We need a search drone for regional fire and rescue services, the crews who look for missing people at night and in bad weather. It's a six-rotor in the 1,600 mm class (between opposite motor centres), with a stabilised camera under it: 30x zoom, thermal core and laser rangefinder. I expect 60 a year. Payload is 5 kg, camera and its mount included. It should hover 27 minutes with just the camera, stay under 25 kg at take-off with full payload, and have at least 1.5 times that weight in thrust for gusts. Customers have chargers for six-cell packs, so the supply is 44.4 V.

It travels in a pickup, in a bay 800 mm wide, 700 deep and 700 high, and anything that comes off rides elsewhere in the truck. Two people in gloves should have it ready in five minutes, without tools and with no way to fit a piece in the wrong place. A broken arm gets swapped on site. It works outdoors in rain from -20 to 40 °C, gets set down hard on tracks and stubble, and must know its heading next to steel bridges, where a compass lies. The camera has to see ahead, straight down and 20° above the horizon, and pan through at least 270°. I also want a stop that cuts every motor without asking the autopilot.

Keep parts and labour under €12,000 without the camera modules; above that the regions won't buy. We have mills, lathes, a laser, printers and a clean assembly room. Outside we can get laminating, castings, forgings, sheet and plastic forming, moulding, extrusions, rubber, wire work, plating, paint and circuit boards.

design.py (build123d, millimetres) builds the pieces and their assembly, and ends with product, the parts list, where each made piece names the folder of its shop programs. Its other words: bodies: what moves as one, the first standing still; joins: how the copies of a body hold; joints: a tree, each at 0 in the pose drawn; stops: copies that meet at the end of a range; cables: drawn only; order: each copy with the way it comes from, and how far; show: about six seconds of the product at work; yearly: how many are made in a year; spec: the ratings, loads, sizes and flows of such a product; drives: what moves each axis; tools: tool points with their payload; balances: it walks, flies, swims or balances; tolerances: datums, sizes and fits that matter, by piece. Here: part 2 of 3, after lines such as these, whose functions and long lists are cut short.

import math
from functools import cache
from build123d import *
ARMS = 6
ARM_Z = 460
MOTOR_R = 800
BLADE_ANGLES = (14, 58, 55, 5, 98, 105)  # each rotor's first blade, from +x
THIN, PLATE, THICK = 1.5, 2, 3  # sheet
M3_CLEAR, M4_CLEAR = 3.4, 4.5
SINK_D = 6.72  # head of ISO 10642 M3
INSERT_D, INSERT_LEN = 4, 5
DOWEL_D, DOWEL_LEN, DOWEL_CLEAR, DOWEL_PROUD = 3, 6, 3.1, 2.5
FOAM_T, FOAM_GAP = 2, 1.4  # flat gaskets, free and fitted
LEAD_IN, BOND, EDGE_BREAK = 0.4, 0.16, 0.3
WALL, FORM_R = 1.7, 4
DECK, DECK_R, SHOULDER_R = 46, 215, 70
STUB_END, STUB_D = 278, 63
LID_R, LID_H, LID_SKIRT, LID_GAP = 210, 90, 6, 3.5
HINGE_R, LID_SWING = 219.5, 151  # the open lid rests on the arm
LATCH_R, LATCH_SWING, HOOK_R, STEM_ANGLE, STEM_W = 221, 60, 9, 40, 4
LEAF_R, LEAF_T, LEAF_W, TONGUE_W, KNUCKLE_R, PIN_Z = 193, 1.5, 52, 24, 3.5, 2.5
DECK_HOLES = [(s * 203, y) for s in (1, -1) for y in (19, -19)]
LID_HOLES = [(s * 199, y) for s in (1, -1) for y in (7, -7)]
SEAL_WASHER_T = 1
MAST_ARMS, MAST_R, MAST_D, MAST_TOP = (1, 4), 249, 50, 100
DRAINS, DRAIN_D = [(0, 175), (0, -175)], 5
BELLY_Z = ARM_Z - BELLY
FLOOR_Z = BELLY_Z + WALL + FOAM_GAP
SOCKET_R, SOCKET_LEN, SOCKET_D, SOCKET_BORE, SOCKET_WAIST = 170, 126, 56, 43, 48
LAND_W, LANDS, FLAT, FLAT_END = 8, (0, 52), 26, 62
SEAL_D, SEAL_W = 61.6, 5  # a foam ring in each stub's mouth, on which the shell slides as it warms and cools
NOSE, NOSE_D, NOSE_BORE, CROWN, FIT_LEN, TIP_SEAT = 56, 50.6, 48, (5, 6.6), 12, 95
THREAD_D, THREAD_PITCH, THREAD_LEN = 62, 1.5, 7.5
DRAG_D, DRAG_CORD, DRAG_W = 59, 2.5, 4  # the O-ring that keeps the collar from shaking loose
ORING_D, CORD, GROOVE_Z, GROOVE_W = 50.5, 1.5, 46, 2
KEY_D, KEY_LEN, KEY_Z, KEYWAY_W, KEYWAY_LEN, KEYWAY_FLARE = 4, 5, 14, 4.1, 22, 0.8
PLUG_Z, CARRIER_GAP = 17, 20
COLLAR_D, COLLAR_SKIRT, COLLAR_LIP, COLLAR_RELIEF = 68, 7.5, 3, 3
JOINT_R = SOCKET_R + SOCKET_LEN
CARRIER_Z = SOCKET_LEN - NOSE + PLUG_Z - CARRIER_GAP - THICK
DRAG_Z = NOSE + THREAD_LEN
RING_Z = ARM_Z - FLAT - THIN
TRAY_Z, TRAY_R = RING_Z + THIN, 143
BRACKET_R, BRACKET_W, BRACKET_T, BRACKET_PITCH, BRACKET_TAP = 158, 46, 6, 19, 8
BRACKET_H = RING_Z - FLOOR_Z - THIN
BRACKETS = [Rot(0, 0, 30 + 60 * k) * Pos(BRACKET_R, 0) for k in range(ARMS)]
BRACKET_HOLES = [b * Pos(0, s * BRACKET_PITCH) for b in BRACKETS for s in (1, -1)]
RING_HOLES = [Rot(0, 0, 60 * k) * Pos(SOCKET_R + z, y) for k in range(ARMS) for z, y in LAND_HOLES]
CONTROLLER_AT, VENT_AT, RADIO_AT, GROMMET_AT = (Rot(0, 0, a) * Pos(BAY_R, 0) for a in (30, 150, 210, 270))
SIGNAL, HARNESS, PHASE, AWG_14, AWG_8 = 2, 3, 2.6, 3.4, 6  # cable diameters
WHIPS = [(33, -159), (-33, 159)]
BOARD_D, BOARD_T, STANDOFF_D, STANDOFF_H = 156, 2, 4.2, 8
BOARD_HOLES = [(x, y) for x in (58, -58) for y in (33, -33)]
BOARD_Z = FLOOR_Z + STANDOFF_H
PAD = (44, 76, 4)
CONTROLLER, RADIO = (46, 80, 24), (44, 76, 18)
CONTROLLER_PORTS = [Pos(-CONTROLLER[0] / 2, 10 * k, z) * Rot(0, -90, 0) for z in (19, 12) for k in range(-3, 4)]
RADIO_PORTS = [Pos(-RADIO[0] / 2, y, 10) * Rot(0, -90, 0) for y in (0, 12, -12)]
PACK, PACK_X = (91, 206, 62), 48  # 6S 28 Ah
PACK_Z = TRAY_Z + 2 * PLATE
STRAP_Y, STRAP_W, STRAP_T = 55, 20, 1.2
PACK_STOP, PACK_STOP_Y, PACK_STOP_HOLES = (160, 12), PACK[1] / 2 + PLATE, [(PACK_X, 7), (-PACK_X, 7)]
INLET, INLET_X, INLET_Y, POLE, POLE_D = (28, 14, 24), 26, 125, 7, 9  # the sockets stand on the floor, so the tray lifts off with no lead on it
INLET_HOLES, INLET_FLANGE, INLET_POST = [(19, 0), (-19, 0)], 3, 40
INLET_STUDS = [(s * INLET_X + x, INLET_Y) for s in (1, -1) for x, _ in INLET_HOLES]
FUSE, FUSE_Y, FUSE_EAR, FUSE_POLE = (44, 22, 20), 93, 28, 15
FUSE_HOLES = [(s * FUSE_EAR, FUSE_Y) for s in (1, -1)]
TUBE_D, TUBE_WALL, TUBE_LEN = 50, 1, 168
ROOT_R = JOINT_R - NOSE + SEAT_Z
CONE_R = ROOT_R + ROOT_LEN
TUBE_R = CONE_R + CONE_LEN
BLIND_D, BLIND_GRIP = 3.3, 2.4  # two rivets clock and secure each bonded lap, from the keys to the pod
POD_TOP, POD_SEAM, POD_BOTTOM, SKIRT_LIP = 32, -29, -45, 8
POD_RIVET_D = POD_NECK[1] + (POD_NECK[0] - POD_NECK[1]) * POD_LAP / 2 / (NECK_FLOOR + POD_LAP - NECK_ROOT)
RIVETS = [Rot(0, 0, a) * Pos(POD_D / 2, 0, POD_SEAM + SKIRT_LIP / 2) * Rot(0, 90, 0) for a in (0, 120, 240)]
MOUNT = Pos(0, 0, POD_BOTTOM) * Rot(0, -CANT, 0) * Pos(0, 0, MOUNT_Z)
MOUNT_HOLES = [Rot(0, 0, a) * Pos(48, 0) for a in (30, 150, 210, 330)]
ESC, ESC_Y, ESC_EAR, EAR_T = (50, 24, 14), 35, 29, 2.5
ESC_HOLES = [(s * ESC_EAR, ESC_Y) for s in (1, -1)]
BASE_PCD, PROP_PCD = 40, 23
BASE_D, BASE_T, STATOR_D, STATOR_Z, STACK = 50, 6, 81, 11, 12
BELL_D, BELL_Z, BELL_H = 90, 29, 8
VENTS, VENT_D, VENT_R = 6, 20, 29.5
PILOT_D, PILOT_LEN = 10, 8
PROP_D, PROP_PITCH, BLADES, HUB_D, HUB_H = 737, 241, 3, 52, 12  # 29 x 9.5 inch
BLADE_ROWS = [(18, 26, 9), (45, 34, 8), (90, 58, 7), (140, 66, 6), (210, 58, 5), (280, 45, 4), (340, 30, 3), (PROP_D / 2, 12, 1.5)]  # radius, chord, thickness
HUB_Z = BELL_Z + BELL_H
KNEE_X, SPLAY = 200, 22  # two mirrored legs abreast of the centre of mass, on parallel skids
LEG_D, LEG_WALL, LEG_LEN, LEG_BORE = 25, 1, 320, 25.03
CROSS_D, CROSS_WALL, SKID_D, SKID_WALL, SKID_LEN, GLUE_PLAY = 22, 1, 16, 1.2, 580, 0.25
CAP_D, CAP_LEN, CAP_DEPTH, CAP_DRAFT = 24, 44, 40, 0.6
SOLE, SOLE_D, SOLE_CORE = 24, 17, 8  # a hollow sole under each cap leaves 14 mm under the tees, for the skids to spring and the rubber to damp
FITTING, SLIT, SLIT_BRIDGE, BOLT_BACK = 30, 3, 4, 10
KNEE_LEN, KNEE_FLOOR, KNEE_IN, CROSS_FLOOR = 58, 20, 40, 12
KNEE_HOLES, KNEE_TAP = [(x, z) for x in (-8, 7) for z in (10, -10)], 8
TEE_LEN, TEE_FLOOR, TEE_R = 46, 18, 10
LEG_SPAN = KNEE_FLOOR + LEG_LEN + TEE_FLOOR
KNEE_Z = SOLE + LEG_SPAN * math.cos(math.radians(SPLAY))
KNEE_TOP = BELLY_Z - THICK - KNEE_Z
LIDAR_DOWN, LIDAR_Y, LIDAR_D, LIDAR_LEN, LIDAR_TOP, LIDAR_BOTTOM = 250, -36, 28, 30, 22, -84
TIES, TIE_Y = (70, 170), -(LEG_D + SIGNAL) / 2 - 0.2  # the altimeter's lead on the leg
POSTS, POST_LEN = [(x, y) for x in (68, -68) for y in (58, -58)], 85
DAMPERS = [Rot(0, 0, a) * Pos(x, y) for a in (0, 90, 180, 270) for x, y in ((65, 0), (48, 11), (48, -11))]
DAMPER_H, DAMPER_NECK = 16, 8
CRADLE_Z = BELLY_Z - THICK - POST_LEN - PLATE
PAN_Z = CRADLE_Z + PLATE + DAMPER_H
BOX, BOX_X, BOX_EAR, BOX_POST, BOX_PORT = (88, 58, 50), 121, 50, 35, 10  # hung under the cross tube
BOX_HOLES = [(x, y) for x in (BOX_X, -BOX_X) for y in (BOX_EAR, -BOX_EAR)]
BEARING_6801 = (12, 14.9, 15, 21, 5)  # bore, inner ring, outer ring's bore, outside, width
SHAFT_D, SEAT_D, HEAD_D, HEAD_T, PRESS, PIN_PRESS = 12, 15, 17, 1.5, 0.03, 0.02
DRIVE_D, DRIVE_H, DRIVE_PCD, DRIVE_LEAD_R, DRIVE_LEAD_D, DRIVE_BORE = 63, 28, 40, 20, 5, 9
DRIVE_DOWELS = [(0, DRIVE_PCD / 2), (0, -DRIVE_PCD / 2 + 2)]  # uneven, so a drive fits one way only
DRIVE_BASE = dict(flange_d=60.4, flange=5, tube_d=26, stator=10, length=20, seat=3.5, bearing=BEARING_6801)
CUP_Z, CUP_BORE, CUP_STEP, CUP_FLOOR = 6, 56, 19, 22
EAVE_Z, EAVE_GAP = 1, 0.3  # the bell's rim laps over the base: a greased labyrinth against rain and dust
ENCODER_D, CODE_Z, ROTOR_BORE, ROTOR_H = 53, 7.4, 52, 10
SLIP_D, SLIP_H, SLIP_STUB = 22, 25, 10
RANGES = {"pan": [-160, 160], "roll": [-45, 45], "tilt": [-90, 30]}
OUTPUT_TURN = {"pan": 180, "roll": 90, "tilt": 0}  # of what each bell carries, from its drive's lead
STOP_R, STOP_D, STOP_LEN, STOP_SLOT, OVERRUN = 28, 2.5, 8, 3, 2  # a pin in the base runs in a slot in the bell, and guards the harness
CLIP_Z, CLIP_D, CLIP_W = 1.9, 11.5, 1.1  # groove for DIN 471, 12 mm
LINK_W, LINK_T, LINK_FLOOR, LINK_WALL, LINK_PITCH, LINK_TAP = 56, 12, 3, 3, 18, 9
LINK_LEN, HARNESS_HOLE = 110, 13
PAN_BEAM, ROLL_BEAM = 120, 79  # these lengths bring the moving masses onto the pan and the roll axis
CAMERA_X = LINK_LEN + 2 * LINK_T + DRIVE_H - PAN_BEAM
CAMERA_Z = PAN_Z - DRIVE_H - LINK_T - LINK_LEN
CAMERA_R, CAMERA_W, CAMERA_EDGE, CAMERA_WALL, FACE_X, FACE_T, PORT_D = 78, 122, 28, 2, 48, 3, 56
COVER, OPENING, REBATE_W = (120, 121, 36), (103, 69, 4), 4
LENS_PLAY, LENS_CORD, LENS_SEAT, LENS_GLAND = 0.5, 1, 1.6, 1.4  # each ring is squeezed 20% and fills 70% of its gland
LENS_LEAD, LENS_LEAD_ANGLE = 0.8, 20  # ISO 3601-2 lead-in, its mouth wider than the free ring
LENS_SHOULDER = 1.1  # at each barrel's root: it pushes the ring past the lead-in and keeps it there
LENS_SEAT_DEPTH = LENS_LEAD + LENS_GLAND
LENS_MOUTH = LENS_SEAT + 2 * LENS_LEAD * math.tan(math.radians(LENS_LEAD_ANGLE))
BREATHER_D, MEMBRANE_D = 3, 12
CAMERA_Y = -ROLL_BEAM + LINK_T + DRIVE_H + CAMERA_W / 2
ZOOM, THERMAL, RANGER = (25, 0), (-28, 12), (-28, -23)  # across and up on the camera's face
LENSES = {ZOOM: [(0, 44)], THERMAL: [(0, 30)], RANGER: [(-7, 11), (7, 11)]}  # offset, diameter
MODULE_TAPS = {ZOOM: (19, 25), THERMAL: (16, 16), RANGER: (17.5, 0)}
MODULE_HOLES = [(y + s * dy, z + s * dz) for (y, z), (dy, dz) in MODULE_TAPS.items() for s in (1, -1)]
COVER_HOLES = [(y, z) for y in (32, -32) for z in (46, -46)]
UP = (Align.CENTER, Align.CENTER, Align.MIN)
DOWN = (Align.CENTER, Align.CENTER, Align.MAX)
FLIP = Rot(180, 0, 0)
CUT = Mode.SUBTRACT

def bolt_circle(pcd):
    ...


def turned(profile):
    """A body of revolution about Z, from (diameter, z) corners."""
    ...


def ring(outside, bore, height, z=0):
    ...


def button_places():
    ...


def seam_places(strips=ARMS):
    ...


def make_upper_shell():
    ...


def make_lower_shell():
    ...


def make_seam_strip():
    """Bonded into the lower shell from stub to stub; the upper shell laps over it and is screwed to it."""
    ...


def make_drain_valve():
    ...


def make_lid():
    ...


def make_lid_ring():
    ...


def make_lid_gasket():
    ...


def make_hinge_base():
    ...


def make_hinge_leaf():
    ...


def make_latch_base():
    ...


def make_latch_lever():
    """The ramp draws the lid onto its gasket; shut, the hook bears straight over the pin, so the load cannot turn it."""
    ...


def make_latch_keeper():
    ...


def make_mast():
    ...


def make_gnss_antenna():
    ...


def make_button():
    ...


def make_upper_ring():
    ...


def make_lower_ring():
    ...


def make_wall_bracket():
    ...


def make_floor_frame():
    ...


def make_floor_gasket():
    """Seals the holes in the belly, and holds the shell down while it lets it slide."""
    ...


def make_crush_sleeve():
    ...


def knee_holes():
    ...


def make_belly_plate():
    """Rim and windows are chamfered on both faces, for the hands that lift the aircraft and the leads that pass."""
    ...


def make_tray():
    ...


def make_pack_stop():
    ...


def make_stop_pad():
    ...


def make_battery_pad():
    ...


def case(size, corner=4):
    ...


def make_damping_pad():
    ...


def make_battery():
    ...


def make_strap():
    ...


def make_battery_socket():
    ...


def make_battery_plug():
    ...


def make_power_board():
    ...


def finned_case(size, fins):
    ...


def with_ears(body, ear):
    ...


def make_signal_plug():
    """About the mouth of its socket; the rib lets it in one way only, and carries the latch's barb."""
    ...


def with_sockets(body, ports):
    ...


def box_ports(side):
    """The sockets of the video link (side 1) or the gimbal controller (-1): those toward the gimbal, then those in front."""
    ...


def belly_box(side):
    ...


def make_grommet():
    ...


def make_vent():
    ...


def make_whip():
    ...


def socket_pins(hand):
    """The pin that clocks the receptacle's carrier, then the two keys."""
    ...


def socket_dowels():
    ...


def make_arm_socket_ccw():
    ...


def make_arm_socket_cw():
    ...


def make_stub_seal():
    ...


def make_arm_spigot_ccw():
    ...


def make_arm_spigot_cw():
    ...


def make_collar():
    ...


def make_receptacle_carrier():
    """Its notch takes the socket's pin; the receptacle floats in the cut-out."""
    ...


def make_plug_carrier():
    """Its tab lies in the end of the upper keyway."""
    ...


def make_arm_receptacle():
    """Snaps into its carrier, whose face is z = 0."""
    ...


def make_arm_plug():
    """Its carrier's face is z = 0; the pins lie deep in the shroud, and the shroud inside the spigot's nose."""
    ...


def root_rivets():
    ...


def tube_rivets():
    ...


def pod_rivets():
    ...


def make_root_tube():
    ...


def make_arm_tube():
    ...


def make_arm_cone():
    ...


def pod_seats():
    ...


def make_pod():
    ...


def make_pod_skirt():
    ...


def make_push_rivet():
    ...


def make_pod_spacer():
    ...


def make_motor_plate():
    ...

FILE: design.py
# ================================================================ motors
def base_profiles(flange_d, flange, tube_d, stator, length, seat, bearing):
    """Outside and bore of a stator carrier, as (diameter, z) from its mounting face."""
    d, w, tube = bearing[3] - 0.01, bearing[4], tube_d - 0.04  # the bearings are a light press, the stator is bonded
    outside = [(flange_d - 2 * LEAD_IN, 0), (flange_d, LEAD_IN), (flange_d, flange), (tube_d + 4, flange), (tube_d + 4, stator), (tube, stator),
               (tube, length - LEAD_IN), (tube - 2 * LEAD_IN, length)]
    bore = [(d + 2 * LEAD_IN, 0), (d, LEAD_IN), (d, seat + w), (bearing[3] - 3, seat + w), (bearing[3] - 3, length - w), (d, length - w),
            (d, length - LEAD_IN), (d + 2 * LEAD_IN, length)]
    return outside, bore


def wound_stator(outside, bore, stack, slots, overhang):
    root, tip = bore / 2 + (outside - bore) * 0.17, outside / 2 - 1
    with BuildPart() as part:
        add(ring(outside, bore, stack))
        with BuildSketch(Plane.XY.offset(-overhang)):
            with PolarLocations((root + tip) / 2, slots):
                Rectangle(tip - root, 5.4 * root / slots)
        extrude(amount=stack + 2 * overhang)
    return part.part


def magnet_ring(outside, bore, height, magnets, thick, length, start):
    with BuildPart() as part:
        add(ring(outside, bore, height))
        with BuildSketch(Plane.XY.offset(start)):
            with PolarLocations(bore / 2 - thick, magnets):
                Rectangle(thick + 0.3, 2.3 * bore / magnets, align=(Align.MIN, Align.CENTER))
        extrude(amount=length)
    return part.part


def shaft_seat(journal, start, face):
    """Bearing shoulder, press seat and head. The head lies sunk in the bell's face, shut in by what is screwed to that face."""
    shoulder, seat = SEAT_D - LEAD_IN, SEAT_D + PRESS
    return [(SHAFT_D, journal), (shoulder, journal), (shoulder, start - 0.5), (seat, start), (seat, face - HEAD_T), (HEAD_D, face - HEAD_T), (HEAD_D, face - 0.1)]


def bell_bore(start, face):
    step, recess = face - HEAD_T, HEAD_D + 0.2
    return [(SEAT_D, start), (SEAT_D, step - 0.3), (SEAT_D + 0.6, step), (recess, step), (recess, face)]


def make_motor_stator():
    """The fixed half of a lift motor, from its mounting face: base, bearing tube and wound stack."""
    with BuildPart() as part:
        add(turned([(18, 0), (BASE_D, 0), (BASE_D, BASE_T), (34, BASE_T), (34, STATOR_Z), (30, STATOR_Z), (30, BELL_Z - 3),
                    (SHAFT_D + 0.06, BELL_Z - 3), (SHAFT_D + 0.06, 2), (18, 2)]))
        with Locations(bolt_circle(BASE_PCD)):
            Hole(2)
        with Locations((0, 0, STATOR_Z)):
            add(wound_stator(STATOR_D, 28, STACK, 36, 3))
    return part.part


def make_motor_rotor():
    """The turning half: magnet ring, vented bell, and the shaft with its retainer and the propeller's pilot."""
    rim, pilot, end = BELL_Z + 3, PILOT_D - 0.04, HUB_Z + PILOT_LEN
    with BuildPart() as part:
        add(turned([(0, 0.5), (16, 0.5), (16, 1.95), (SHAFT_D, 1.95), (SHAFT_D, BELL_Z - 3), (16, BELL_Z - 3), (16, BELL_Z), (BELL_D - 2, BELL_Z), (BELL_D - 2, rim),
                    (BELL_D, rim), (BELL_D, rim + 1), (34, HUB_Z - 2), (34, HUB_Z), (pilot, HUB_Z), (pilot, end - 0.5), (pilot - 1, end), (0, end)]))
        with PolarLocations(VENT_R, VENTS):
            Hole(VENT_D / 2)
        with Locations(bolt_circle(PROP_PCD)):
            Hole(1.5)
        with Locations((0, 0, STATOR_Z - 2)):
            add(magnet_ring(BELL_D, BELL_D - 3, rim - STATOR_Z + 2, 42, 2.5, STACK, 2))
    return part.part


@cache
def make_propeller_ccw():
    """Hangs from z = 0, and lifts when it turns anticlockwise seen from above."""
    with BuildPart() as blade:
        for r, chord, thick in BLADE_ROWS:
            grown = min((r - BLADE_ROWS[0][0]) / 72, 1)
            twist = math.degrees(math.atan(PROP_PITCH / (2 * math.pi * r))) * grown
            camber = 0.04 * chord * grown
            with BuildSketch(Plane.YZ.offset(r) * Pos(0, -HUB_H / 2 - 4 * grown + 8 * (2 * r / PROP_D) ** 2) * Rot(0, 0, twist)):
                with BuildLine():
                    upper, lower = (-0.55 * chord, 0.4), (-0.55 * chord, -0.4)
                    Spline(upper, (0, camber + thick / 2), (0.35 * chord, (camber + thick) / 3), (0.45 * chord, 0),
                           (0.35 * chord, (camber - thick) / 3), (0, camber - thick / 2), lower)
                    Line(lower, upper)
                make_face()
        loft()
    with BuildPart() as part:
        Cylinder(HUB_D / 2, HUB_H, align=DOWN, rotation=(0, 0, 60))
        with PolarLocations(0, BLADES):
            add(blade.part)
        Hole(PILOT_D / 2)
        with Locations(bolt_circle(PROP_PCD)):
            Hole(M3_CLEAR / 2)
    return part.part


def make_propeller_cw():
    with BuildPart() as part:
        mirror(make_propeller_ccw(), about=Plane.XZ)
    return part.part


def make_clamp_plate():
    with BuildPart() as part:
        add(ring(34, PILOT_D, PLATE))
        with Locations(bolt_circle(PROP_PCD)):
            Hole(M3_CLEAR / 2)
    return part.part


# ================================================================ landing gear
def leg_mouth(length, angle):
    """The mouth of a leg bore in a fitting's XY plane; Z points out of it, X along the pinch bolt."""
    return Rot(0, 0, angle) * Pos(0, length) * Rot(-90, 0, 0)


def pinch_fitting(outline, mouth, depth):
    with BuildPart() as part:
        extrude(outline, amount=FITTING / 2, both=True)
        with Locations(mouth):
            Hole(LEG_BORE / 2, depth)
        with BuildSketch(Plane(mouth * Rot(90, 0, 0))):
            SlotOverall(2 * (depth - SLIT_BRIDGE), SLIT, rotation=90)
        extrude(amount=FITTING, both=True, mode=CUT)
        with Locations(mouth * Pos(0, 0, -BOLT_BACK) * Rot(0, 90, 0)):
            Hole(M4_CLEAR / 2, FITTING / 2)
    return part.part


def knee_outline():
    with BuildSketch() as sketch:
        with Locations((-KNEE_IN, -FITTING / 2)):
            Rectangle(KNEE_IN + 13, KNEE_TOP + FITTING / 2, align=Align.MIN)
        with Locations(Rot(0, 0, SPLAY)):
            Polygon((-FITTING / 2, 0), (-FITTING / 2, -KNEE_LEN), (FITTING / 2, -KNEE_LEN), (FITTING / 2, 8), align=None)
        fillet(sketch.vertices().sort_by_distance((-10, -FITTING / 2))[0], 8)
        fillet(sketch.vertices().sort_by_distance((13, 8))[0], 20)
    return sketch.sketch


def knee_taps():
    return [Pos(x, KNEE_TOP, z) * Rot(-90, 0, 0) for x, z in KNEE_HOLES]


def make_leg_socket():
    with BuildPart() as part:
        add(pinch_fitting(knee_outline(), leg_mouth(KNEE_LEN, 180 + SPLAY), KNEE_LEN - KNEE_FLOOR))
        with Locations(Pos(-KNEE_IN, 0) * Rot(0, -90, 0)):
            Hole((CROSS_D + GLUE_PLAY) / 2, KNEE_IN - CROSS_FLOOR)
        with Locations(knee_taps()):
            Hole(2, KNEE_TAP)
    return part.part


def tee_outline():
    half, foot = FITTING / 2, Vector(TEE_R, 0).rotate(Axis.Z, -15)
    with BuildSketch() as sketch:
        with BuildLine():
            Polyline(foot, (half, 14), (half, TEE_LEN), (-half, TEE_LEN), (-half, 14), (-foot.X, foot.Y))
            ThreePointArc((-foot.X, foot.Y), (0, -TEE_R), foot)
        make_face()
    return sketch.sketch


def make_tee():
    with BuildPart() as part:
        add(pinch_fitting(tee_outline(), leg_mouth(TEE_LEN, 0), TEE_LEN - TEE_FLOOR))
        Hole((SKID_D + GLUE_PLAY) / 2)
    return part.part


def leg_holes():
    return KNEE_LEN - KNEE_FLOOR - BOLT_BACK, LEG_LEN - (TEE_LEN - TEE_FLOOR - BOLT_BACK)


def make_leg():
    with BuildPart() as part:
        add(ring(LEG_D, LEG_D - 2 * LEG_WALL, LEG_LEN))
        with Locations([Pos(0, 0, z) * Rot(0, 90, 0) for z in leg_holes()]):
            Hole(M4_CLEAR / 2)
    return part.part


def make_cross_tube():
    half = KNEE_X - CROSS_FLOOR - 1
    return ring(CROSS_D, CROSS_D - 2 * CROSS_WALL, 2 * half, -half)


def make_skid():
    return ring(SKID_D, SKID_D - 2 * SKID_WALL, SKID_LEN, -SKID_LEN / 2)


def cap_outside():
    """Along the skid from the cap's mouth, the sole toward -y."""
    drop = SOLE - SOLE_D / 2
    flank = Vector(1, 0).rotate(Axis.Z, -math.degrees(math.asin((CAP_D - SOLE_D) / 2 / drop)))
    (x, y, _), (u, v, _) = flank * CAP_D / 2, flank * SOLE_D / 2 - Vector(0, drop)
    with BuildPart() as part:
        with BuildSketch():
            with BuildLine():
                ThreePointArc((x, y), (0, CAP_D / 2), (-x, y))
                Line((-x, y), (-u, v))
                ThreePointArc((-u, v), (0, -SOLE), (u, v))
                Line((u, v), (x, y))
            make_face()
        extrude(amount=CAP_LEN, taper=CAP_DRAFT)
        fillet(part.edges().group_by(Axis.Z)[-1], 3)
    return part.part


def make_skid_cap():
    with BuildPart() as part:
        add(cap_outside())
        Hole(SKID_D / 2 + 0.05, CAP_DEPTH)
        with Locations((0, SOLE_D / 2 - SOLE)):
            Hole(SOLE_CORE / 2, CAP_DEPTH)
    return part.part


def make_altimeter_pod():
    """Upright, about the middle of its collar on the leg."""
    bore = LIDAR_D + 0.3
    with BuildPart() as part:
        Cylinder(LEG_D / 2 + 4, 36, rotation=(0, -SPLAY, 0))
        with Locations((0, LIDAR_Y)):
            add(turned([(0, LIDAR_BOTTOM), (33, LIDAR_BOTTOM), (48, LIDAR_TOP - 30), (48, LIDAR_TOP - 4), (40, LIDAR_TOP), (0, LIDAR_TOP)]))
            add(turned([(0, LIDAR_BOTTOM), (bore, LIDAR_BOTTOM), (bore, LIDAR_BOTTOM + LIDAR_LEN), (24, LIDAR_BOTTOM + LIDAR_LEN), (24, LIDAR_BOTTOM + LIDAR_LEN + 2),
                        (35, LIDAR_BOTTOM + LIDAR_LEN + 2), (43, LIDAR_TOP - 30), (43, LIDAR_TOP - 5), (38, LIDAR_TOP - 2), (5, LIDAR_TOP - 2), (5, LIDAR_TOP), (0, LIDAR_TOP)]), mode=CUT)
        Cylinder(LEG_D / 2 + 0.15, 200, rotation=(0, -SPLAY, 0), mode=CUT)
    return part.part


def make_cable_tie():
    with BuildPart() as part:
        with BuildSketch():
            for strap, mode in ((1, Mode.ADD), (0, CUT)):
                Circle(LEG_D / 2 + strap, mode=mode)
                SlotCenterPoint((0, TIE_Y / 2), (0, TIE_Y), SIGNAL + 2 * strap, mode=mode)
        extrude(amount=1.25, both=True)
    return part.part


# ================================================================ gimbal
def make_cradle_plate():
    with BuildPart() as part:
        with BuildSketch():
            RectangleRounded(152, 150, 16)
            Circle(DRIVE_D / 2 + 5, mode=CUT)
            with GridLocations(86, 88, 2, 2):
                Circle(17, mode=CUT)
            with Locations(DAMPERS):
                Circle(DAMPER_NECK / 2, mode=CUT)
            with Locations(POSTS):
                Circle(M3_CLEAR / 2, mode=CUT)
        extrude(amount=PLATE)
    return part.part


def drive_holes(lead, slotted=False):
    """Where a gimbal drive is screwed on: its four screws, two dowels, the harness and, at its fixed face, its own lead."""
    with BuildSketch() as sketch:
        Circle(HARNESS_HOLE / 2)
        with Locations(bolt_circle(DRIVE_PCD)):
            Circle(M3_CLEAR / 2)
        with Locations(DRIVE_DOWELS):
            Circle(DOWEL_CLEAR / 2)
        if slotted:  # in cut and printed pieces the second dowel only clocks
            with Locations(DRIVE_DOWELS[1]):
                SlotOverall(DOWEL_CLEAR + 1, DOWEL_CLEAR, rotation=90)
        if lead:
            with Locations((DRIVE_LEAD_R, 0)):
                Circle(DRIVE_LEAD_D / 2)
    return sketch.sketch


def make_gimbal_plate():
    with BuildPart() as part:
        with BuildSketch():
            Circle(DRIVE_D / 2 + 10)
            with PolarLocations(0, 2, angular_range=180):
                SlotOverall(148, 42)
            add(drive_holes(True, slotted=True), mode=CUT)
            with Locations(DAMPERS):
                Circle(DAMPER_NECK / 2, mode=CUT)
        extrude(amount=LINK_FLOOR)
    return part.part


def make_damper():
    lower, upper = ([(4, -t - 2), (11, -t - 2), (11, -t), (DAMPER_NECK, -t), (DAMPER_NECK, 0), (12, 0), (16, 5)] for t in (PLATE, LINK_FLOOR))
    return turned(lower + [(d, DAMPER_H - z) for d, z in upper[::-1]])


def post(length):
    with BuildPart() as part:
        Cylinder(4, length, align=UP)
        with Locations((0, 0, 0), (0, 0, length)):
            Hole(1.5, 10)
    return part.part


def base_dowels():
    return [FLIP * Pos(*at) for at in DRIVE_DOWELS]


def bell_dowels(axis):
    return [Rot(0, 0, OUTPUT_TURN[axis]) * Pos(*at, DRIVE_H) for at in DRIVE_DOWELS]


def make_drive_base():
    outside, bore = base_profiles(**DRIVE_BASE)
    with BuildPart() as part:
        add(turned(outside + bore[::-1]))
        with Locations(bolt_circle(DRIVE_PCD)):
            Hole(1.5)
        with Locations((DRIVE_LEAD_R, 0)):
            Hole(DRIVE_LEAD_D / 2)
        with Locations((-STOP_R, 0)):
            Hole((STOP_D - PIN_PRESS) / 2)
        with Locations(base_dowels()):
            Hole((DOWEL_D - PIN_PRESS) / 2)
    return part.part


def drive_bell_profiles():
    eave = DRIVE_BASE["flange_d"] + 2 * EAVE_GAP
    outside = [(DRIVE_D - 0.6, EAVE_Z), (DRIVE_D, EAVE_Z + 0.3), (DRIVE_D, DRIVE_H - 1), (DRIVE_D - 2, DRIVE_H)]
    cup = [(eave, EAVE_Z), (eave, CUP_Z), (CUP_BORE + 0.6, CUP_Z), (CUP_BORE, CUP_Z + 0.5), (CUP_BORE, CUP_STEP), (CUP_BORE - 3, CUP_STEP), (CUP_BORE - 3, CUP_FLOOR)]
    return outside, cup + bell_bore(CUP_FLOOR, DRIVE_H)


def stop_angles(axis):
    low, high = RANGES[axis]
    return 180 + low - OVERRUN, 180 + high + OVERRUN


def drive_bell(axis):
    outside, bore = drive_bell_profiles()
    start, end = stop_angles(axis)
    with BuildPart() as part:
        add(turned(outside + bore[::-1]))
        with Locations(bolt_circle(DRIVE_PCD)):
            Hole(1.5)
        with Locations(bell_dowels(axis)):
            Hole((DOWEL_D - PIN_PRESS) / 2)
        with BuildSketch(Plane.XY.offset(CUP_Z)):
            with BuildLine(mode=Mode.PRIVATE):
                track = CenterArc((0, 0), STOP_R, start, end - start)
            SlotArc(track, STOP_SLOT)
        extrude(amount=STOP_SLOT, mode=CUT)
    return part.part


def make_pan_bell():
    return drive_bell("pan")


def make_roll_bell():
    return drive_bell("roll")


def make_tilt_bell():
    return drive_bell("tilt")


def drive_shaft_profile():
    return [(SHAFT_D - 0.6, 0.2), (SHAFT_D, 0.5), (SHAFT_D, CLIP_Z), (CLIP_D, CLIP_Z), (CLIP_D, CLIP_Z + CLIP_W), (SHAFT_D, CLIP_Z + CLIP_W),
            *shaft_seat(DRIVE_BASE["length"], CUP_FLOOR, DRIVE_H)]


def make_drive_shaft():
    profile = drive_shaft_profile()
    return turned([(DRIVE_BORE, profile[0][1]), *profile, (DRIVE_BORE, profile[-1][1])])


def make_encoder():
    with BuildPart() as part:
        add(ring(ENCODER_D, DRIVE_BASE["tube_d"] + 4.4, 1.6))
        with Locations((DRIVE_LEAD_R, 0), *bolt_circle(DRIVE_PCD)):
            Hole(DRIVE_LEAD_D / 2)
    return part.part


def make_code_ring():
    """The encoder's turning half, piloted in the motor's magnet ring: two tracks give the angle over a whole turn."""
    seat = CUP_STEP - ROTOR_H
    return turned([(47.4, CODE_Z), (ENCODER_D - 0.2, CODE_Z), (ENCODER_D - 0.2, seat), (ROTOR_BORE - 0.1, seat), (ROTOR_BORE - 0.1, seat + 0.8), (47.4, seat + 0.8)])


def make_slip_ring_stator():
    with BuildPart() as part:
        add(with_ears(ring(SLIP_D, 0, SLIP_H), DRIVE_PCD / 2))
        Hole(DRIVE_BORE / 2 - 0.05, SLIP_H - 3)
    return part.part


def make_slip_ring_rotor():
    return ring(DRIVE_BORE - 0.2, 0, SLIP_STUB + SLIP_H - 3.1, -SLIP_STUB)


def make_circlip():
    with BuildPart() as part:
        add(ring(14.8, CLIP_D, 1))
        Box(10, 2, 4, align=(Align.MIN, Align.CENTER, Align.CENTER), mode=CUT)
    return part.part


def cable_bush(hole, bore, length):
    """Lines a hole in a link's floor, its collar on z = 0."""
    tight = hole + 0.2
    return turned([(bore, -length), (tight, -length), (tight, 0), (hole + 2, 0), (hole + 2, 0.8), (bore, 0.8)])


def link_outline(length, width, corner):
    """Round about the drive's axis, square at x = length."""
    with BuildSketch() as sketch:
        Circle(width / 2)
        Rectangle(length, width, align=(Align.MIN, Align.CENTER))
        fillet(sketch.vertices().group_by(Axis.X)[-1], corner)
    return sketch.sketch


def link_pocket(length):
    return link_outline(length - LINK_T - 3, LINK_W - 2 * LINK_WALL, 6)


def link_window():
    with BuildSketch() as sketch:
        with Locations((62, 0)):
            SlotOverall(34, 16)
    return sketch.sketch


def link(length, lead):
    with BuildPart() as part:
        extrude(link_outline(length, LINK_W, 1), amount=LINK_T)
        extrude(Pos(0, 0, LINK_FLOOR) * link_pocket(length), amount=LINK_T, mode=CUT)
        extrude(drive_holes(lead), amount=LINK_FLOOR, mode=CUT)
    return part.part


def corner_holes(length):
    return [Pos(length - LINK_T / 2, s * LINK_PITCH) for s in (1, 0, -1)]


def corner_dowels(length):
    return [Pos(length - LINK_T / 2, s * LINK_PITCH / 2) for s in (1, -1)]


def beam(length):
    with BuildPart() as part:
        add(link(length, False))
        with Locations(corner_holes(length)):
            Hole(M4_CLEAR / 2)
        with Locations(corner_dowels(length)):
            Hole(DOWEL_CLEAR / 2)
    return part.part


def make_pan_beam():
    return beam(PAN_BEAM)


def make_roll_beam():
    return beam(ROLL_BEAM)


def yoke_taps():
    return [Pos(LINK_LEN, s * LINK_PITCH, LINK_T / 2) * Rot(0, 90, 0) for s in (1, 0, -1)]


def yoke_dowels():
    return [Pos(LINK_LEN, s * LINK_PITCH / 2, LINK_T / 2) * Rot(0, 90, 0) for s in (1, -1)]


def make_yoke_arm():
    with BuildPart() as part:
        add(link(LINK_LEN, True))
        extrude(link_window(), amount=LINK_FLOOR, mode=CUT)
        with Locations(yoke_taps()):
            Hole(2, LINK_TAP)
        with Locations(yoke_dowels()):
            Hole((DOWEL_D - PIN_PRESS) / 2, DOWEL_LEN - DOWEL_PROUD)
    return part.part


def drum(inset):
    with BuildPart() as part:
        Cylinder(CAMERA_R - inset, CAMERA_W - 2 * inset, rotation=(90, 0, 0))
        fillet(part.edges().filter_by(GeomType.CIRCLE), CAMERA_EDGE - inset)
    return part.part


def opening(grown):
    with BuildSketch() as sketch:
        RectangleRounded(OPENING[0] + 2 * grown, OPENING[1] + 2 * grown, OPENING[2] + grown)
    return sketch.sketch


def make_cover_gasket():
    with BuildPart() as part:
        extrude(opening(REBATE_W) - opening(0), amount=FOAM_T)
    return part.part


def make_camera_case():
    face = Plane.YZ.offset(FACE_X)
    with BuildPart() as room:
        add(drum(CAMERA_WALL))
        split(bisect_by=face.offset(-INSERT_LEN - 2), keep=Keep.BOTTOM)
    with BuildPart() as part:
        add(drum(0))
        split(bisect_by=face, keep=Keep.BOTTOM)
        add(room.part, mode=CUT)
        with BuildSketch(face):
            RectangleRounded(*OPENING)
            with Locations(COVER_HOLES):
                Circle(INSERT_D / 2)
        extrude(amount=-INSERT_LEN - 3, mode=CUT)
        extrude(face * opening(REBATE_W + 0.3), amount=-FOAM_GAP, mode=CUT)
        with BuildSketch(Plane.XZ.offset(CAMERA_W / 2)):
            Circle(DRIVE_D / 2 + 8)
        extrude(amount=-LINK_FLOOR)
        extrude(Plane.XZ.offset(CAMERA_W / 2) * drive_holes(False, slotted=True), amount=-LINK_FLOOR, mode=CUT)
        with Locations((0, CAMERA_W / 2, 0)):
            Cylinder(PORT_D / 2, 4 * CAMERA_WALL, rotation=(90, 0, 0), mode=CUT)
    return part.part


def make_backing_plate():
    with BuildPart() as part:
        with BuildSketch():
            Circle(DRIVE_PCD / 2 + 5)
            Circle(DRIVE_PCD / 2 - 6, mode=CUT)
            with Locations(bolt_circle(DRIVE_PCD)):
                Circle(M3_CLEAR / 2, mode=CUT)
        extrude(amount=THIN)
    return part.part


def barrels():
    return [((y + dy, z), d) for (y, z), lenses in LENSES.items() for dy, d in lenses]


def make_camera_cover():
    """The modules' heat sink, in the rotors' wash. A greased O-ring on each lens barrel enters its seat by a lead-in, whose edges are tumbled round."""
    with BuildPart() as part:
        with BuildSketch():
            RectangleRounded(*COVER)
            with Locations(COVER_HOLES + MODULE_HOLES):
                Circle(M3_CLEAR / 2, mode=CUT)
        extrude(amount=FACE_T)
        for at, d in barrels():
            with Locations(Pos(*at) * FLIP):
                CounterBoreHole((d + LENS_PLAY) / 2, (d + LENS_SEAT) / 2, LENS_SEAT_DEPTH)
            with Locations(at):
                Cone((d + LENS_MOUTH) / 2, (d + LENS_SEAT) / 2, LENS_LEAD, align=UP, mode=CUT)
    return part.part


def make_camera_cap():
    return turned([(BREATHER_D, 0), (PORT_D - 4, 0), (PORT_D - 4, -4), (PORT_D - 0.3, -4), (PORT_D - 0.3, 0), (PORT_D + 8, 0), (PORT_D + 6, 1.5), (BREATHER_D, 1.5)])


def camera_module(at, size, barrel):
    """Its front face on z = 0, the lens barrels toward +z."""
    dy, dz = MODULE_TAPS[at]
    with BuildPart() as part:
        with Locations(FLIP):
            add(case(size, 3))
        for shift, d in LENSES[at]:
            with Locations((shift, 0)):
                add(turned([(0, 0), (d, 0), (d, barrel), (d - 3, barrel), (d - 4, barrel - 2), (0, barrel - 1)]))
                Cylinder((d + LENS_SHOULDER) / 2, LENS_LEAD, align=UP)
        with Locations((dy, dz), (-dy, -dz)):
            Hole(1.5, 6)
    return part.part


# ================================================================ standard parts
@cache
def button_screw(d, length):
    """ISO 7380."""
    head, high, key = {3: (5.7, 1.65, 2), 4: (7.6, 2.2, 2.5), 5: (9.5, 2.75, 3)}[d]
    with BuildPart() as part:
        add(turned([(0, -length), (0.77 * d, -length), (d, 0.12 * d - length), (d, 0), (head, 0), (head, 0.15 * high), (0.8 * head, 0.62 * high), (0.45 * head, high), (0, high)]))
        with BuildSketch(Plane.XY.offset(high)):
            RegularPolygon(key / 2, 6, major_radius=False)
        extrude(amount=-0.65 * high, mode=CUT)
    return part.part


def sunk_screw(length):
    """ISO 10642 M3."""
    with BuildPart() as part:
        add(turned([(0, -length), (3, -length), (3, (3 - SINK_D) / 2), (SINK_D, 0), (0, 0)]))
        with BuildSketch():
            RegularPolygon(1, 6, major_radius=False)
        extrude(amount=-1.1, mode=CUT)
    return part.part


def nut(d, flats, high, insert=0):
    with BuildPart() as part:
        with BuildSketch():
            RegularPolygon(flats / 2, 6, major_radius=False)
        extrude(amount=high)
        if insert:
            Cylinder(0.46 * flats, high + insert, align=UP)
        Hole(d / 2)
    return part.part


def dowel(d, length):
    """ISO 2338."""
    return turned([(0, 0), (0.8 * d, 0), (d, 0.1 * d), (d, length - 0.1 * d), (0.8 * d, length), (0, length)])


def blind_rivet(grip):
    """ISO 15973, as set in a tube's wall."""
    under = -grip - 0.1
    return turned([(0, under - 3.5), (3, under - 3.5), (3.2, under - 2), (4.4, under - 1), (4.4, under), (BLIND_D, under), (BLIND_D, 0), (6, 0), (4.2, 0.9), (0, 1.1)])


def inner_ring(bearing):
    return ring(bearing[1], bearing[0], bearing[4])


def outer_ring(bearing):
    return ring(bearing[3], bearing[2], bearing[4])


def o_ring(bore, cord):
    with BuildPart() as part:
        Torus((bore + cord) / 2, cord / 2)
    return part.part


# ================================================================ places
def up(z):
    return Pos(0, 0, z)


def frame(origin, x_dir, z_dir):
    return Plane(origin, x_dir=x_dir, z_dir=z_dir).location


def each(*levels):
    """All products of places, the first level varying slowest; a level is one place, or a list of places or points."""
    places = [Location()]
    for level in levels:
        level = level if isinstance(level, list) else [level]
        places = [p * (q if isinstance(q, Location) else Pos(*q)) for p in places for q in level]
    return places


def copies(piece, *levels):
    return [place * piece for place in each(*levels)]


def along_arms(r):
    """Z outward along each arm, X up."""
    return [arm * Pos(r, 0, 0) * Rot(0, 90, 0) * Rot(0, 0, 180) for arm in ARM_AT]


BODY = up(ARM_Z)
ARM_AT = [BODY * Rot(0, 0, 60 * k) for k in range(ARMS)]
POD_AT = each(ARM_AT, Pos(MOTOR_R, 0, 0))
MOUNT_AT = each(POD_AT, MOUNT)
MOTOR_AT = each(MOUNT_AT, FLIP)
ROTOR_AT = [m * Rot(0, 0, BLADE_ANGLES[k] - 60 * k) * FLIP for k, m in enumerate(MOUNT_AT)]
HANDS = ["CCW", "CW"] * (ARMS // 2)
SOCKET_AT, SPIGOT_AT = along_arms(SOCKET_R), along_arms(JOINT_R - NOSE)
KEY_AT = [at * pin for at, hand in zip(SOCKET_AT, HANDS) for pin in socket_pins(hand)]
SEAM_AT = each(BODY, seam_places())
MAST_AT = [ARM_AT[k] * Pos(MAST_R, 0, 0) for k in MAST_ARMS]
BUTTON_AT = each(BODY, button_places())
LID_AT = BODY * up(DECK + LID_GAP)
HINGE_AT = BODY * Rot(0, 0, 180) * Pos(HINGE_R, 0, DECK + PIN_Z)
LATCH_AT = BODY * Pos(LATCH_R, 0, DECK + PIN_Z)
PACK_AT = [Pos(s * PACK_X, 0, PACK_Z) for s in (1, -1)]
PACK_STOP_AT = [Rot(0, 0, a) * Pos(0, PACK_STOP_Y, TRAY_Z + PLATE) for a in (0, 180)]
INLET_AT = [Pos(s * INLET_X, INLET_Y, FLOOR_Z + THIN + INLET_POST) for s in (1, -1)]
FUSE_AT = Pos(0, FUSE_Y, FLOOR_Z + THIN)
EQUIPMENT_Z = FLOOR_Z + THIN + PAD[2]
KNEE_AT = [frame((s * KNEE_X, 0, KNEE_Z), (s, 0, 0), (0, -s, 0)) for s in (1, -1)]
LEG_AT = each(KNEE_AT, leg_mouth(KNEE_FLOOR, 180 + SPLAY))
TEE_AT = each(KNEE_AT, Rot(0, 0, SPLAY) * Pos(0, -LEG_SPAN))
BOLT_AT = each(LEG_AT, [up(z) for z in leg_holes()], Rot(0, -90, 0))
LIDAR_AT = Pos((KNEE_AT[0] * leg_mouth(LIDAR_DOWN, 180 + SPLAY)).position)
TIE_AT = each(LIDAR_AT * Rot(0, -SPLAY, 0), [up(z) for z in TIES])
BOX_AT = [frame((s * BOX_X, 0, BELLY_Z - THICK - BOX_POST), (0, 1, 0), (0, 0, -1)) for s in (1, -1)]
PLUG_AT = {"Flight controller": each(up(EQUIPMENT_Z) * CONTROLLER_AT, CONTROLLER_PORTS[:-1]), "Radio": each(up(EQUIPMENT_Z) * RADIO_AT, RADIO_PORTS),
           "Video link": each(BOX_AT[0], box_ports(1)), "Gimbal controller": each(BOX_AT[1], box_ports(-1))}

PAN_AT = up(PAN_Z) * FLIP
ROLL_AT = frame((LINK_T - PAN_BEAM, 0, CAMERA_Z), (0, 0, 1), (1, 0, 0))
TILT_AT = frame((CAMERA_X, LINK_T - ROLL_BEAM, CAMERA_Z), (-1, 0, 0), (0, 1, 0))
DRIVE_AT = [PAN_AT, ROLL_AT, TILT_AT]
DRIVE_SEATS = [up(DRIVE_BASE["seat"]), up(DRIVE_BASE["length"] - BEARING_6801[4])]
PAN_BEAM_AT = PAN_AT * up(DRIVE_H) * Rot(0, 0, OUTPUT_TURN["pan"])
ROLL_BEAM_AT = ROLL_AT * up(DRIVE_H) * Rot(0, 0, OUTPUT_TURN["roll"])
SLIP_AT = up(PAN_Z + LINK_FLOOR) * Rot(0, 0, 45)
CAMERA_AT = Pos(CAMERA_X, CAMERA_Y, CAMERA_Z)
FACE_AT = CAMERA_AT * Plane.YZ.offset(FACE_X).location

if __name__ == "__main__":
    m3x8, m3x10 = button_screw(3, 8), button_screw(3, 10)
    lock_nut, pin = nut(3, 5.5, 2.4, 1.6), dowel(DOWEL_D, DOWEL_LEN)
    under_deck, on_lid_ring = each(BODY * up(DECK - WALL), DECK_HOLES, FLIP), each(LID_AT * up(THICK), LID_HOLES)
    lens_seats, cap_at = each(FACE_AT * up(LENS_LEAD + LENS_GLAND / 2), [at for at, _ in barrels()]), CAMERA_AT * Pos(0, CAMERA_W / 2, 0) * Rot(-90, 0, 0)
    assembly = Compound(children=[
        BODY * make_lower_shell(),  # Lower shell
        BODY * make_upper_shell(),  # Upper shell
        *copies(make_seam_strip(), ARM_AT),  # Seam strip
        *copies(ring(INSERT_D, 3, INSERT_LEN, -INSERT_LEN), SEAM_AT, up(-WALL - BOND - 0.04)),  # Seam insert
        *copies(m3x8, SEAM_AT),  # Seam screw, nylon patch
        *copies(make_drain_valve(), up(BELLY_Z), DRAINS),  # Drain valve
        LID_AT * make_lid(),  # Lid
        LID_AT * make_lid_ring(),  # Lid ring
        BODY * up(DECK) * make_lid_gasket(),  # Lid gasket
        HINGE_AT * make_hinge_base(),  # Hinge base
        HINGE_AT * make_hinge_leaf(),  # Hinge leaf
        LATCH_AT * make_latch_base(),  # Latch base
        LATCH_AT * make_latch_lever(),  # Latch lever
        LATCH_AT * make_latch_keeper(),  # Latch keeper
        *copies(m3x10, BODY * up(DECK + LEAF_T), DECK_HOLES),  # Deck screw
        *copies(m3x10, LID_AT * up(-LEAF_T), LID_HOLES, FLIP),  # Lid screw
        *copies(ring(9, 3.1, SEAL_WASHER_T), under_deck + on_lid_ring),  # Sealing washer
        *copies(lock_nut, under_deck, up(SEAL_WASHER_T)),  # Deck nut
        *copies(lock_nut, on_lid_ring, up(SEAL_WASHER_T)),  # Lid nut
        *copies(make_mast(), MAST_AT),  # Mast
        *copies(make_gnss_antenna(), MAST_AT, up(MAST_TOP)),  # GNSS antenna
        *copies(make_button(), BUTTON_AT, up(1.1)),  # Button
        *copies(ring(15.5, 12, 1.6, -0.5), BUTTON_AT),  # Button seal
        *copies(nut(12, 14, 2.5), BUTTON_AT, up(-WALL - 0.48) * FLIP),  # Button nut
        up(RING_Z) * make_lower_ring(),  # Lower ring
        BODY * up(FLAT) * make_upper_ring(),  # Upper ring
        *copies(m3x8, [BODY * up(FLAT + THIN), up(RING_Z) * FLIP], RING_HOLES),  # Ring screw, thread lock
        *copies(pin, SOCKET_AT, socket_dowels(), up(THIN - DOWEL_LEN)),  # Ring dowel
        *copies(make_wall_bracket(), BRACKETS, frame((-BRACKET_T / 2, 0, RING_Z - BRACKET_H / 2), (0, 1, 0), (1, 0, 0))),  # Wall bracket
        *copies(m3x8, up(TRAY_Z), BRACKET_HOLES),  # Bracket screw, thread lock
        up(FLOOR_Z) * make_floor_frame(),  # Floor frame
        up(FLOOR_Z - FOAM_T) * make_floor_gasket(),  # Floor gasket
        up(BELLY_Z - THICK) * make_belly_plate(),  # Belly plate
        *copies(make_crush_sleeve(), up(BELLY_Z), BRACKET_HOLES),  # Crush sleeve
        *copies(button_screw(3, 14), up(BELLY_Z - THICK), BRACKET_HOLES, FLIP),  # Belly screw, nylon patch
        *copies(ring(STANDOFF_D, 3, STANDOFF_H), up(FLOOR_Z), BOARD_HOLES),  # Standoff
        up(BOARD_Z) * make_power_board(),  # Power board
        *copies(m3x8, up(BOARD_Z + BOARD_T), BOARD_HOLES),  # Board screw, thread lock
        *copies(ring(3, 0, 10), up(FLOOR_Z), FUSE_HOLES),  # Fuse stud
        FUSE_AT * with_ears(case(FUSE), FUSE_EAR),  # Main fuse
        *copies(lock_nut, up(FLOOR_Z + THIN + EAR_T), FUSE_HOLES),  # Fuse nut
        *copies(make_damping_pad(), up(FLOOR_Z + THIN), [CONTROLLER_AT, RADIO_AT]),  # Damping pad
        up(EQUIPMENT_Z) * CONTROLLER_AT * with_sockets(case(CONTROLLER), CONTROLLER_PORTS),  # Flight controller
        up(EQUIPMENT_Z) * RADIO_AT * with_sockets(finned_case(RADIO, 9), RADIO_PORTS),  # Radio
        *copies(make_signal_plug(), sum(PLUG_AT.values(), [])),  # Signal plug
        up(BELLY_Z) * GROMMET_AT * make_grommet(),  # Grommet
        up(BELLY_Z) * VENT_AT * make_vent(),  # Vent
        up(BELLY_Z + WALL) * VENT_AT * nut(12, 15, 5),  # Vent nut
        *copies(make_whip(), up(BELLY_Z - THICK), WHIPS),  # Whip antenna
        *copies(ring(9, 6.2, 1), up(FLOOR_Z + THIN), WHIPS),  # Whip seal
        *copies(nut(6.35, 8, 2), up(FLOOR_Z + THIN + 0.8), WHIPS),  # Whip nut
        up(TRAY_Z) * make_tray(),  # Tray
        *copies(m3x10, up(TRAY_Z + PLATE), BRACKETS),  # Tray screw, thread lock
        *copies(make_battery_pad(), PACK_AT, up(-PLATE)),  # Battery pad
        *copies(make_pack_stop(), PACK_STOP_AT),  # Pack stop
        *copies(make_stop_pad(), PACK_STOP_AT, up(PACK_STOP[1] / 2) * Rot(90, 0, 0)),  # Stop pad
        *copies(m3x10, PACK_STOP_AT, up(THIN), PACK_STOP_HOLES),  # Pack stop screw
        *copies(lock_nut, PACK_STOP_AT, up(-PLATE), PACK_STOP_HOLES, FLIP),  # Pack stop nut
        *copies(make_battery(), PACK_AT),  # Battery
        *copies(make_strap(), PACK_AT, [(0, STRAP_Y), (0, -STRAP_Y)]),  # Strap
        *copies(ring(3, 0, 10), up(FLOOR_Z), INLET_STUDS),  # Inlet stud
        *copies(post(INLET_POST), up(FLOOR_Z + THIN), INLET_STUDS),  # Inlet post
        *copies(make_battery_socket(), INLET_AT),  # Supply socket
        *copies(m3x8, INLET_AT, up(INLET_FLANGE), INLET_HOLES),  # Inlet screw, nylon patch
        *copies(make_battery_plug(), INLET_AT, up(INLET[2])),  # Supply plug
        *copies(make_arm_socket_ccw(), SOCKET_AT[0::2]),  # Arm socket CCW
        *copies(make_arm_socket_cw(), SOCKET_AT[1::2]),  # Arm socket CW
        *copies(dowel(KEY_D, KEY_LEN), KEY_AT, up(-KEY_LEN - 0.05)),  # Key pin
        *copies(make_stub_seal(), along_arms(STUB_END - SEAL_W - 1)),  # Stub seal
        *copies(make_collar(), along_arms(JOINT_R + THREAD_LEN + COLLAR_SKIRT), FLIP),  # Collar
        *copies(make_receptacle_carrier(), SOCKET_AT, up(CARRIER_Z)),  # Receptacle carrier
        *copies(make_arm_receptacle(), SOCKET_AT, up(CARRIER_Z + THICK)),  # Arm receptacle
        *copies(make_plug_carrier(), SPIGOT_AT, up(PLUG_Z)),  # Plug carrier
        *copies(make_arm_plug(), SPIGOT_AT, up(PLUG_Z)),  # Arm plug
        *copies(make_arm_spigot_ccw(), SPIGOT_AT[0::2]),  # Arm spigot CCW
        *copies(make_arm_spigot_cw(), SPIGOT_AT[1::2]),  # Arm spigot CW
        *copies(o_ring(DRAG_D, DRAG_CORD), SPIGOT_AT, up(DRAG_Z + DRAG_W / 2)),  # Friction ring
        *copies(o_ring(ORING_D, CORD), SPIGOT_AT, up(GROOVE_Z + GROOVE_W / 2)),  # O-ring
        *copies(make_root_tube(), along_arms(ROOT_R)),  # Root tube
        *copies(make_arm_cone(), along_arms(CONE_R)),  # Arm cone
        *copies(make_arm_tube(), along_arms(TUBE_R)),  # Arm tube
        *copies(blind_rivet(BLIND_GRIP), along_arms(ROOT_R), root_rivets() + each(up(TUBE_R - ROOT_R), tube_rivets()[:2])),  # Arm rivet
        *copies(make_pod(), POD_AT),  # Pod
        *copies(blind_rivet((POD_RIVET_D - TUBE_D) / 2 + TUBE_WALL), POD_AT, pod_rivets()),  # Pod rivet
        *copies(make_pod_skirt(), POD_AT, up(POD_SEAM)),  # Pod skirt
        *copies(make_push_rivet(), POD_AT, RIVETS),  # Push rivet
        *copies(ring(INSERT_D, 3, INSERT_LEN, -INSERT_LEN), POD_AT, pod_seats()),  # Pod insert
        *copies(make_pod_spacer(), MOUNT_AT, up(PLATE), MOUNT_HOLES),  # Pod spacer
        *copies(make_motor_plate(), MOUNT_AT),  # Motor plate
        *copies(m3x8, MOUNT_AT, MOUNT_HOLES, FLIP),  # Pod screw, thread lock
        *copies(with_ears(finned_case(ESC, 3), ESC_EAR), MOUNT_AT, Pos(0, ESC_Y, PLATE)),  # Speed controller
        *copies(m3x10, MOUNT_AT, up(PLATE + EAR_T), ESC_HOLES),  # Controller screw
        *copies(lock_nut, MOUNT_AT, ESC_HOLES, FLIP),  # Controller nut
        *copies(button_screw(4, 8), MOUNT_AT, up(PLATE), bolt_circle(BASE_PCD)),  # Motor screw, thread lock
        *copies(make_motor_stator(), MOTOR_AT),  # Motor stator
        *copies(make_motor_rotor(), ROTOR_AT),  # Motor rotor
        *copies(make_propeller_ccw(), ROTOR_AT[0::2], up(HUB_Z) * FLIP),  # Propeller CCW
        *copies(make_propeller_cw(), ROTOR_AT[1::2], up(HUB_Z) * FLIP),  # Propeller CW
        *copies(make_clamp_plate(), ROTOR_AT, up(HUB_Z + HUB_H)),  # Clamp plate
        *copies(button_screw(3, 20), ROTOR_AT, up(HUB_Z + HUB_H + PLATE), bolt_circle(PROP_PCD)),  # Hub screw, thread lock
        *copies(make_leg_socket(), KNEE_AT),  # Leg socket
        *copies(button_screw(4, 10), up(BELLY_Z), knee_holes()),  # Socket screw, thread lock
        up(KNEE_Z) * Rot(0, 90, 0) * make_cross_tube(),  # Cross tube
        *copies(make_leg(), LEG_AT),  # Leg
        *copies(make_tee(), TEE_AT),  # Tee
        *copies(ring(9, 4.3, 0.8), each(BOLT_AT) + each(BOLT_AT, FLIP), up(FITTING / 2)),  # Leg washer
        *copies(button_screw(4, 40), BOLT_AT, up(FITTING / 2 + 0.8)),  # Leg bolt
        *copies(nut(4, 7, 3.2, 1.8), BOLT_AT, FLIP * up(FITTING / 2 + 0.8)),  # Leg nut
        *copies(make_skid(), TEE_AT),  # Skid
        *copies(make_skid_cap(), TEE_AT, Rot(0, 0, -SPLAY), [up(0), Rot(0, 180, 0)], up(SKID_LEN / 2 - CAP_DEPTH)),  # Skid cap
        LIDAR_AT * make_altimeter_pod(),  # Altimeter pod
        LIDAR_AT * Pos(0, LIDAR_Y, LIDAR_BOTTOM) * ring(LIDAR_D, 0, LIDAR_LEN),  # Altimeter
        LIDAR_AT * Pos(0, LIDAR_Y, LIDAR_TOP) * cable_bush(5, SIGNAL, 2),  # Altimeter bush
        *copies(make_cable_tie(), TIE_AT),  # Cable tie
        BOX_AT[0] * belly_box(1),  # Video link
        BOX_AT[1] * belly_box(-1),  # Gimbal controller
        *copies(ring(3, 0, 10), up(BELLY_Z), BOX_HOLES, FLIP),  # Box stud
        *copies(post(BOX_POST), up(BELLY_Z - THICK - BOX_POST), BOX_HOLES),  # Box post
        *copies(m3x8, up(BELLY_Z - THICK - BOX_POST - EAR_T), BOX_HOLES, FLIP),  # Box screw, thread lock
        *copies(sunk_screw(8), up(BELLY_Z), POSTS),  # Sunk screw, thread lock
        *copies(post(POST_LEN), up(CRADLE_Z + PLATE), POSTS),  # Post
        up(CRADLE_Z) * make_cradle_plate(),  # Cradle plate
        *copies(m3x8, up(CRADLE_Z), POSTS, FLIP),  # Cradle screw, thread lock
        *copies(make_damper(), up(CRADLE_Z + PLATE), DAMPERS),  # Damper
        up(PAN_Z) * make_gimbal_plate(),  # Gimbal plate
        *copies(make_drive_base(), DRIVE_AT),  # Drive base
        *copies(ring(STOP_D, 0, STOP_LEN), DRIVE_AT, Pos(-STOP_R, 0, 0.5)),  # Stop pin
        *copies(m3x8, each(DRIVE_AT[1:], FLIP * up(LINK_FLOOR), bolt_circle(DRIVE_PCD)) + each(up(PAN_Z + LINK_FLOOR), bolt_circle(DRIVE_PCD)[1::2])),  # Base screw, thread lock
        *copies(pin, [at * seat for at, axis in zip(DRIVE_AT, RANGES) for seat in base_dowels() + bell_dowels(axis)], up(DOWEL_PROUD - DOWEL_LEN)),  # Drive dowel
        SLIP_AT * make_slip_ring_stator(),  # Slip ring stator
        SLIP_AT * make_slip_ring_rotor(),  # Slip ring rotor
        *copies(m3x10, up(PAN_Z + LINK_FLOOR + EAR_T), bolt_circle(DRIVE_PCD)[0::2]),  # Flange screw, thread lock
        *copies(make_encoder(), DRIVE_AT, up(DRIVE_BASE["flange"])),  # Encoder
        *copies(make_code_ring(), DRIVE_AT),  # Code ring
        *copies(wound_stator(46, DRIVE_BASE["tube_d"], 8, 24, 2), DRIVE_AT, up(DRIVE_BASE["stator"])),  # Drive stator
        *copies(outer_ring(BEARING_6801), DRIVE_AT, DRIVE_SEATS),  # Drive bearing outer ring
        *copies(inner_ring(BEARING_6801), DRIVE_AT, DRIVE_SEATS),  # Drive bearing inner ring
        *copies(make_drive_shaft(), DRIVE_AT),  # Drive shaft
        *copies(ring(14.8, 12.2, 0.6), DRIVE_AT, up(CLIP_Z + 1)),  # Preload washer
        *copies(make_circlip(), DRIVE_AT, up(CLIP_Z)),  # Circlip
        PAN_AT * make_pan_bell(),  # Pan bell
        ROLL_AT * make_roll_bell(),  # Roll bell
        TILT_AT * make_tilt_bell(),  # Tilt bell
        *copies(magnet_ring(CUP_BORE - 0.06, ROTOR_BORE, ROTOR_H, 22, 2.5, 8, 1), DRIVE_AT, up(CUP_STEP - ROTOR_H)),  # Drive rotor
        *copies(m3x8, DRIVE_AT[:2], up(DRIVE_H + LINK_FLOOR), bolt_circle(DRIVE_PCD)),  # Bell screw, thread lock
        TILT_AT * up(DRIVE_H + LINK_FLOOR) * make_backing_plate(),  # Backing plate
        *copies(m3x10, TILT_AT * up(DRIVE_H + LINK_FLOOR + THIN), bolt_circle(DRIVE_PCD)),  # Camera screw, thread lock
        PAN_BEAM_AT * make_pan_beam(),  # Pan beam
        ROLL_BEAM_AT * make_roll_beam(),  # Roll beam
        *copies(make_yoke_arm(), DRIVE_AT[1:], FLIP),  # Yoke arm
        *copies(pin, DRIVE_AT[1:], FLIP, yoke_dowels(), up(DOWEL_PROUD - DOWEL_LEN)),  # Corner dowel
        *copies(button_screw(4, 20), each(PAN_BEAM_AT, corner_holes(PAN_BEAM)) + each(ROLL_BEAM_AT, corner_holes(ROLL_BEAM)), FLIP),  # Corner screw, thread lock
        *copies(cable_bush(HARNESS_HOLE, DRIVE_BORE + 2, LINK_FLOOR), [PAN_BEAM_AT, ROLL_BEAM_AT, *each(DRIVE_AT[1:], FLIP)], up(LINK_FLOOR)),  # Harness bush
        *copies(cable_bush(DRIVE_LEAD_D, 3.6, LINK_FLOOR + DRIVE_BASE["flange"]), DRIVE_AT, FLIP * Pos(DRIVE_LEAD_R, 0, LINK_FLOOR)),  # Lead bush
        CAMERA_AT * make_camera_case(),  # Camera case
        FACE_AT * make_camera_cover(),  # Camera cover
        FACE_AT * up(-FOAM_GAP) * make_cover_gasket(),  # Cover gasket
        lens_seats[0] * o_ring(barrels()[0][1], LENS_CORD),  # Zoom O-ring
        lens_seats[1] * o_ring(barrels()[1][1], LENS_CORD),  # Thermal O-ring
        *copies(o_ring(barrels()[2][1], LENS_CORD), lens_seats[2:]),  # Rangefinder O-ring
        cap_at * make_camera_cap(),  # Camera cap
        cap_at * ring(MEMBRANE_D, 0, 0.3, -0.3),  # Cap vent
        *copies(ring(INSERT_D, 3, INSERT_LEN, -INSERT_LEN), FACE_AT, COVER_HOLES),  # Cover insert
        *copies(m3x8, FACE_AT * up(FACE_T), COVER_HOLES),  # Cover screw, thread lock
        *copies(m3x8, FACE_AT * up(FACE_T), MODULE_HOLES),  # Module screw, thread lock
        FACE_AT * Pos(*ZOOM) * camera_module(ZOOM, (50, 60, 110), 14),  # Zoom camera
        FACE_AT * Pos(*THERMAL) * camera_module(THERMAL, (42, 42, 48), 10),  # Thermal camera
        FACE_AT * Pos(*RANGER) * camera_module(RANGER, (42, 20, 48), 6),  # Rangefinder
        CAMERA_AT * Pos(FACE_X - 78, 0, 0) * Rot(90, 0, 0) * case((50, 44, 4), 3),  # Inertial sensor
    ])


# ================================================================ the product
def names(piece, count, group=0):
    """The copies of a piece, count at a time."""
    return [f"{piece}-{group * count + i + 1}" for i in range(count)]


def handed(piece, k):
    return f"{piece} {HANDS[k]}-{k // 2 + 1}"


def plugs(unit_name):
    owners = [name for name, places in PLUG_AT.items() for _ in places]
    return [f"Signal plug-{n}" for n, name in enumerate(owners, 1) if name == unit_name]


def point(place, *xyz):
    return [round(v, 3) for v in (place * Pos(*(xyz or (0, 0, 0)))).position]


def way(place, *xyz):
    return [round(v, 6) for v in ((place * Pos(*(xyz or (0, 0, 1)))).position - place.position).normalized()]


def thread(male, d, pitch, start, end):
    return {"male": male, "d": d, "pitch": pitch, "from": list(start), "to": list(end)}


def taps(d, mouths, depth):
    return [thread(False, d, {3: 0.5, 4: 0.7, 5: 0.8}[d], point(m), point(m, 0, 0, -depth)) for m in mouths]


def made(material, finish, threads=None, **more):
    return {"material": material, "finish": finish, **({"threads": threads} if threads else {}), **more}


def unit(name, grams, finish, material=None, **more):
    return {"bought": name, "grams": grams, "finish": finish, **({"material": material} if material else {}), **more}


def module_taps(at):
    dy, dz = MODULE_TAPS[at]
    return taps(3, each([(dy, dz), (-dy, -dz)]), 6)


def spacer(length, grams):
    return unit(f"aluminium spacer 8 x {length}, M3 both ends", grams, BLACK, AL, threads=taps(3, [FLIP, up(length)], 10))


AL, AL7, STAINLESS = "aluminium 6061-T6", "aluminium 7075-T6", "stainless steel 303"
RED, BLACK, PLASTIC = "#d8102a paint", "black anodised", "black plastic"
HINGE, LATCH = "stainless flush hinge 52 mm", "stainless spring-loaded cam latch 52 mm"
MOTOR = "brushless outrunner motor 8112, complete and balanced, 36 slots 42 poles, 100 rpm/V, 44.4 V 1100 W"
GIMBAL_MOTOR = "frameless brushless gimbal motor 4608, 24 slots 22 poles, 12 V 12 W"
ENCODER, SLIP_RING = "absolute magnetic ring encoder 53 mm, 14 bit, 5 V", "capsule slip ring 22 mm, 30 ways, 2 A"
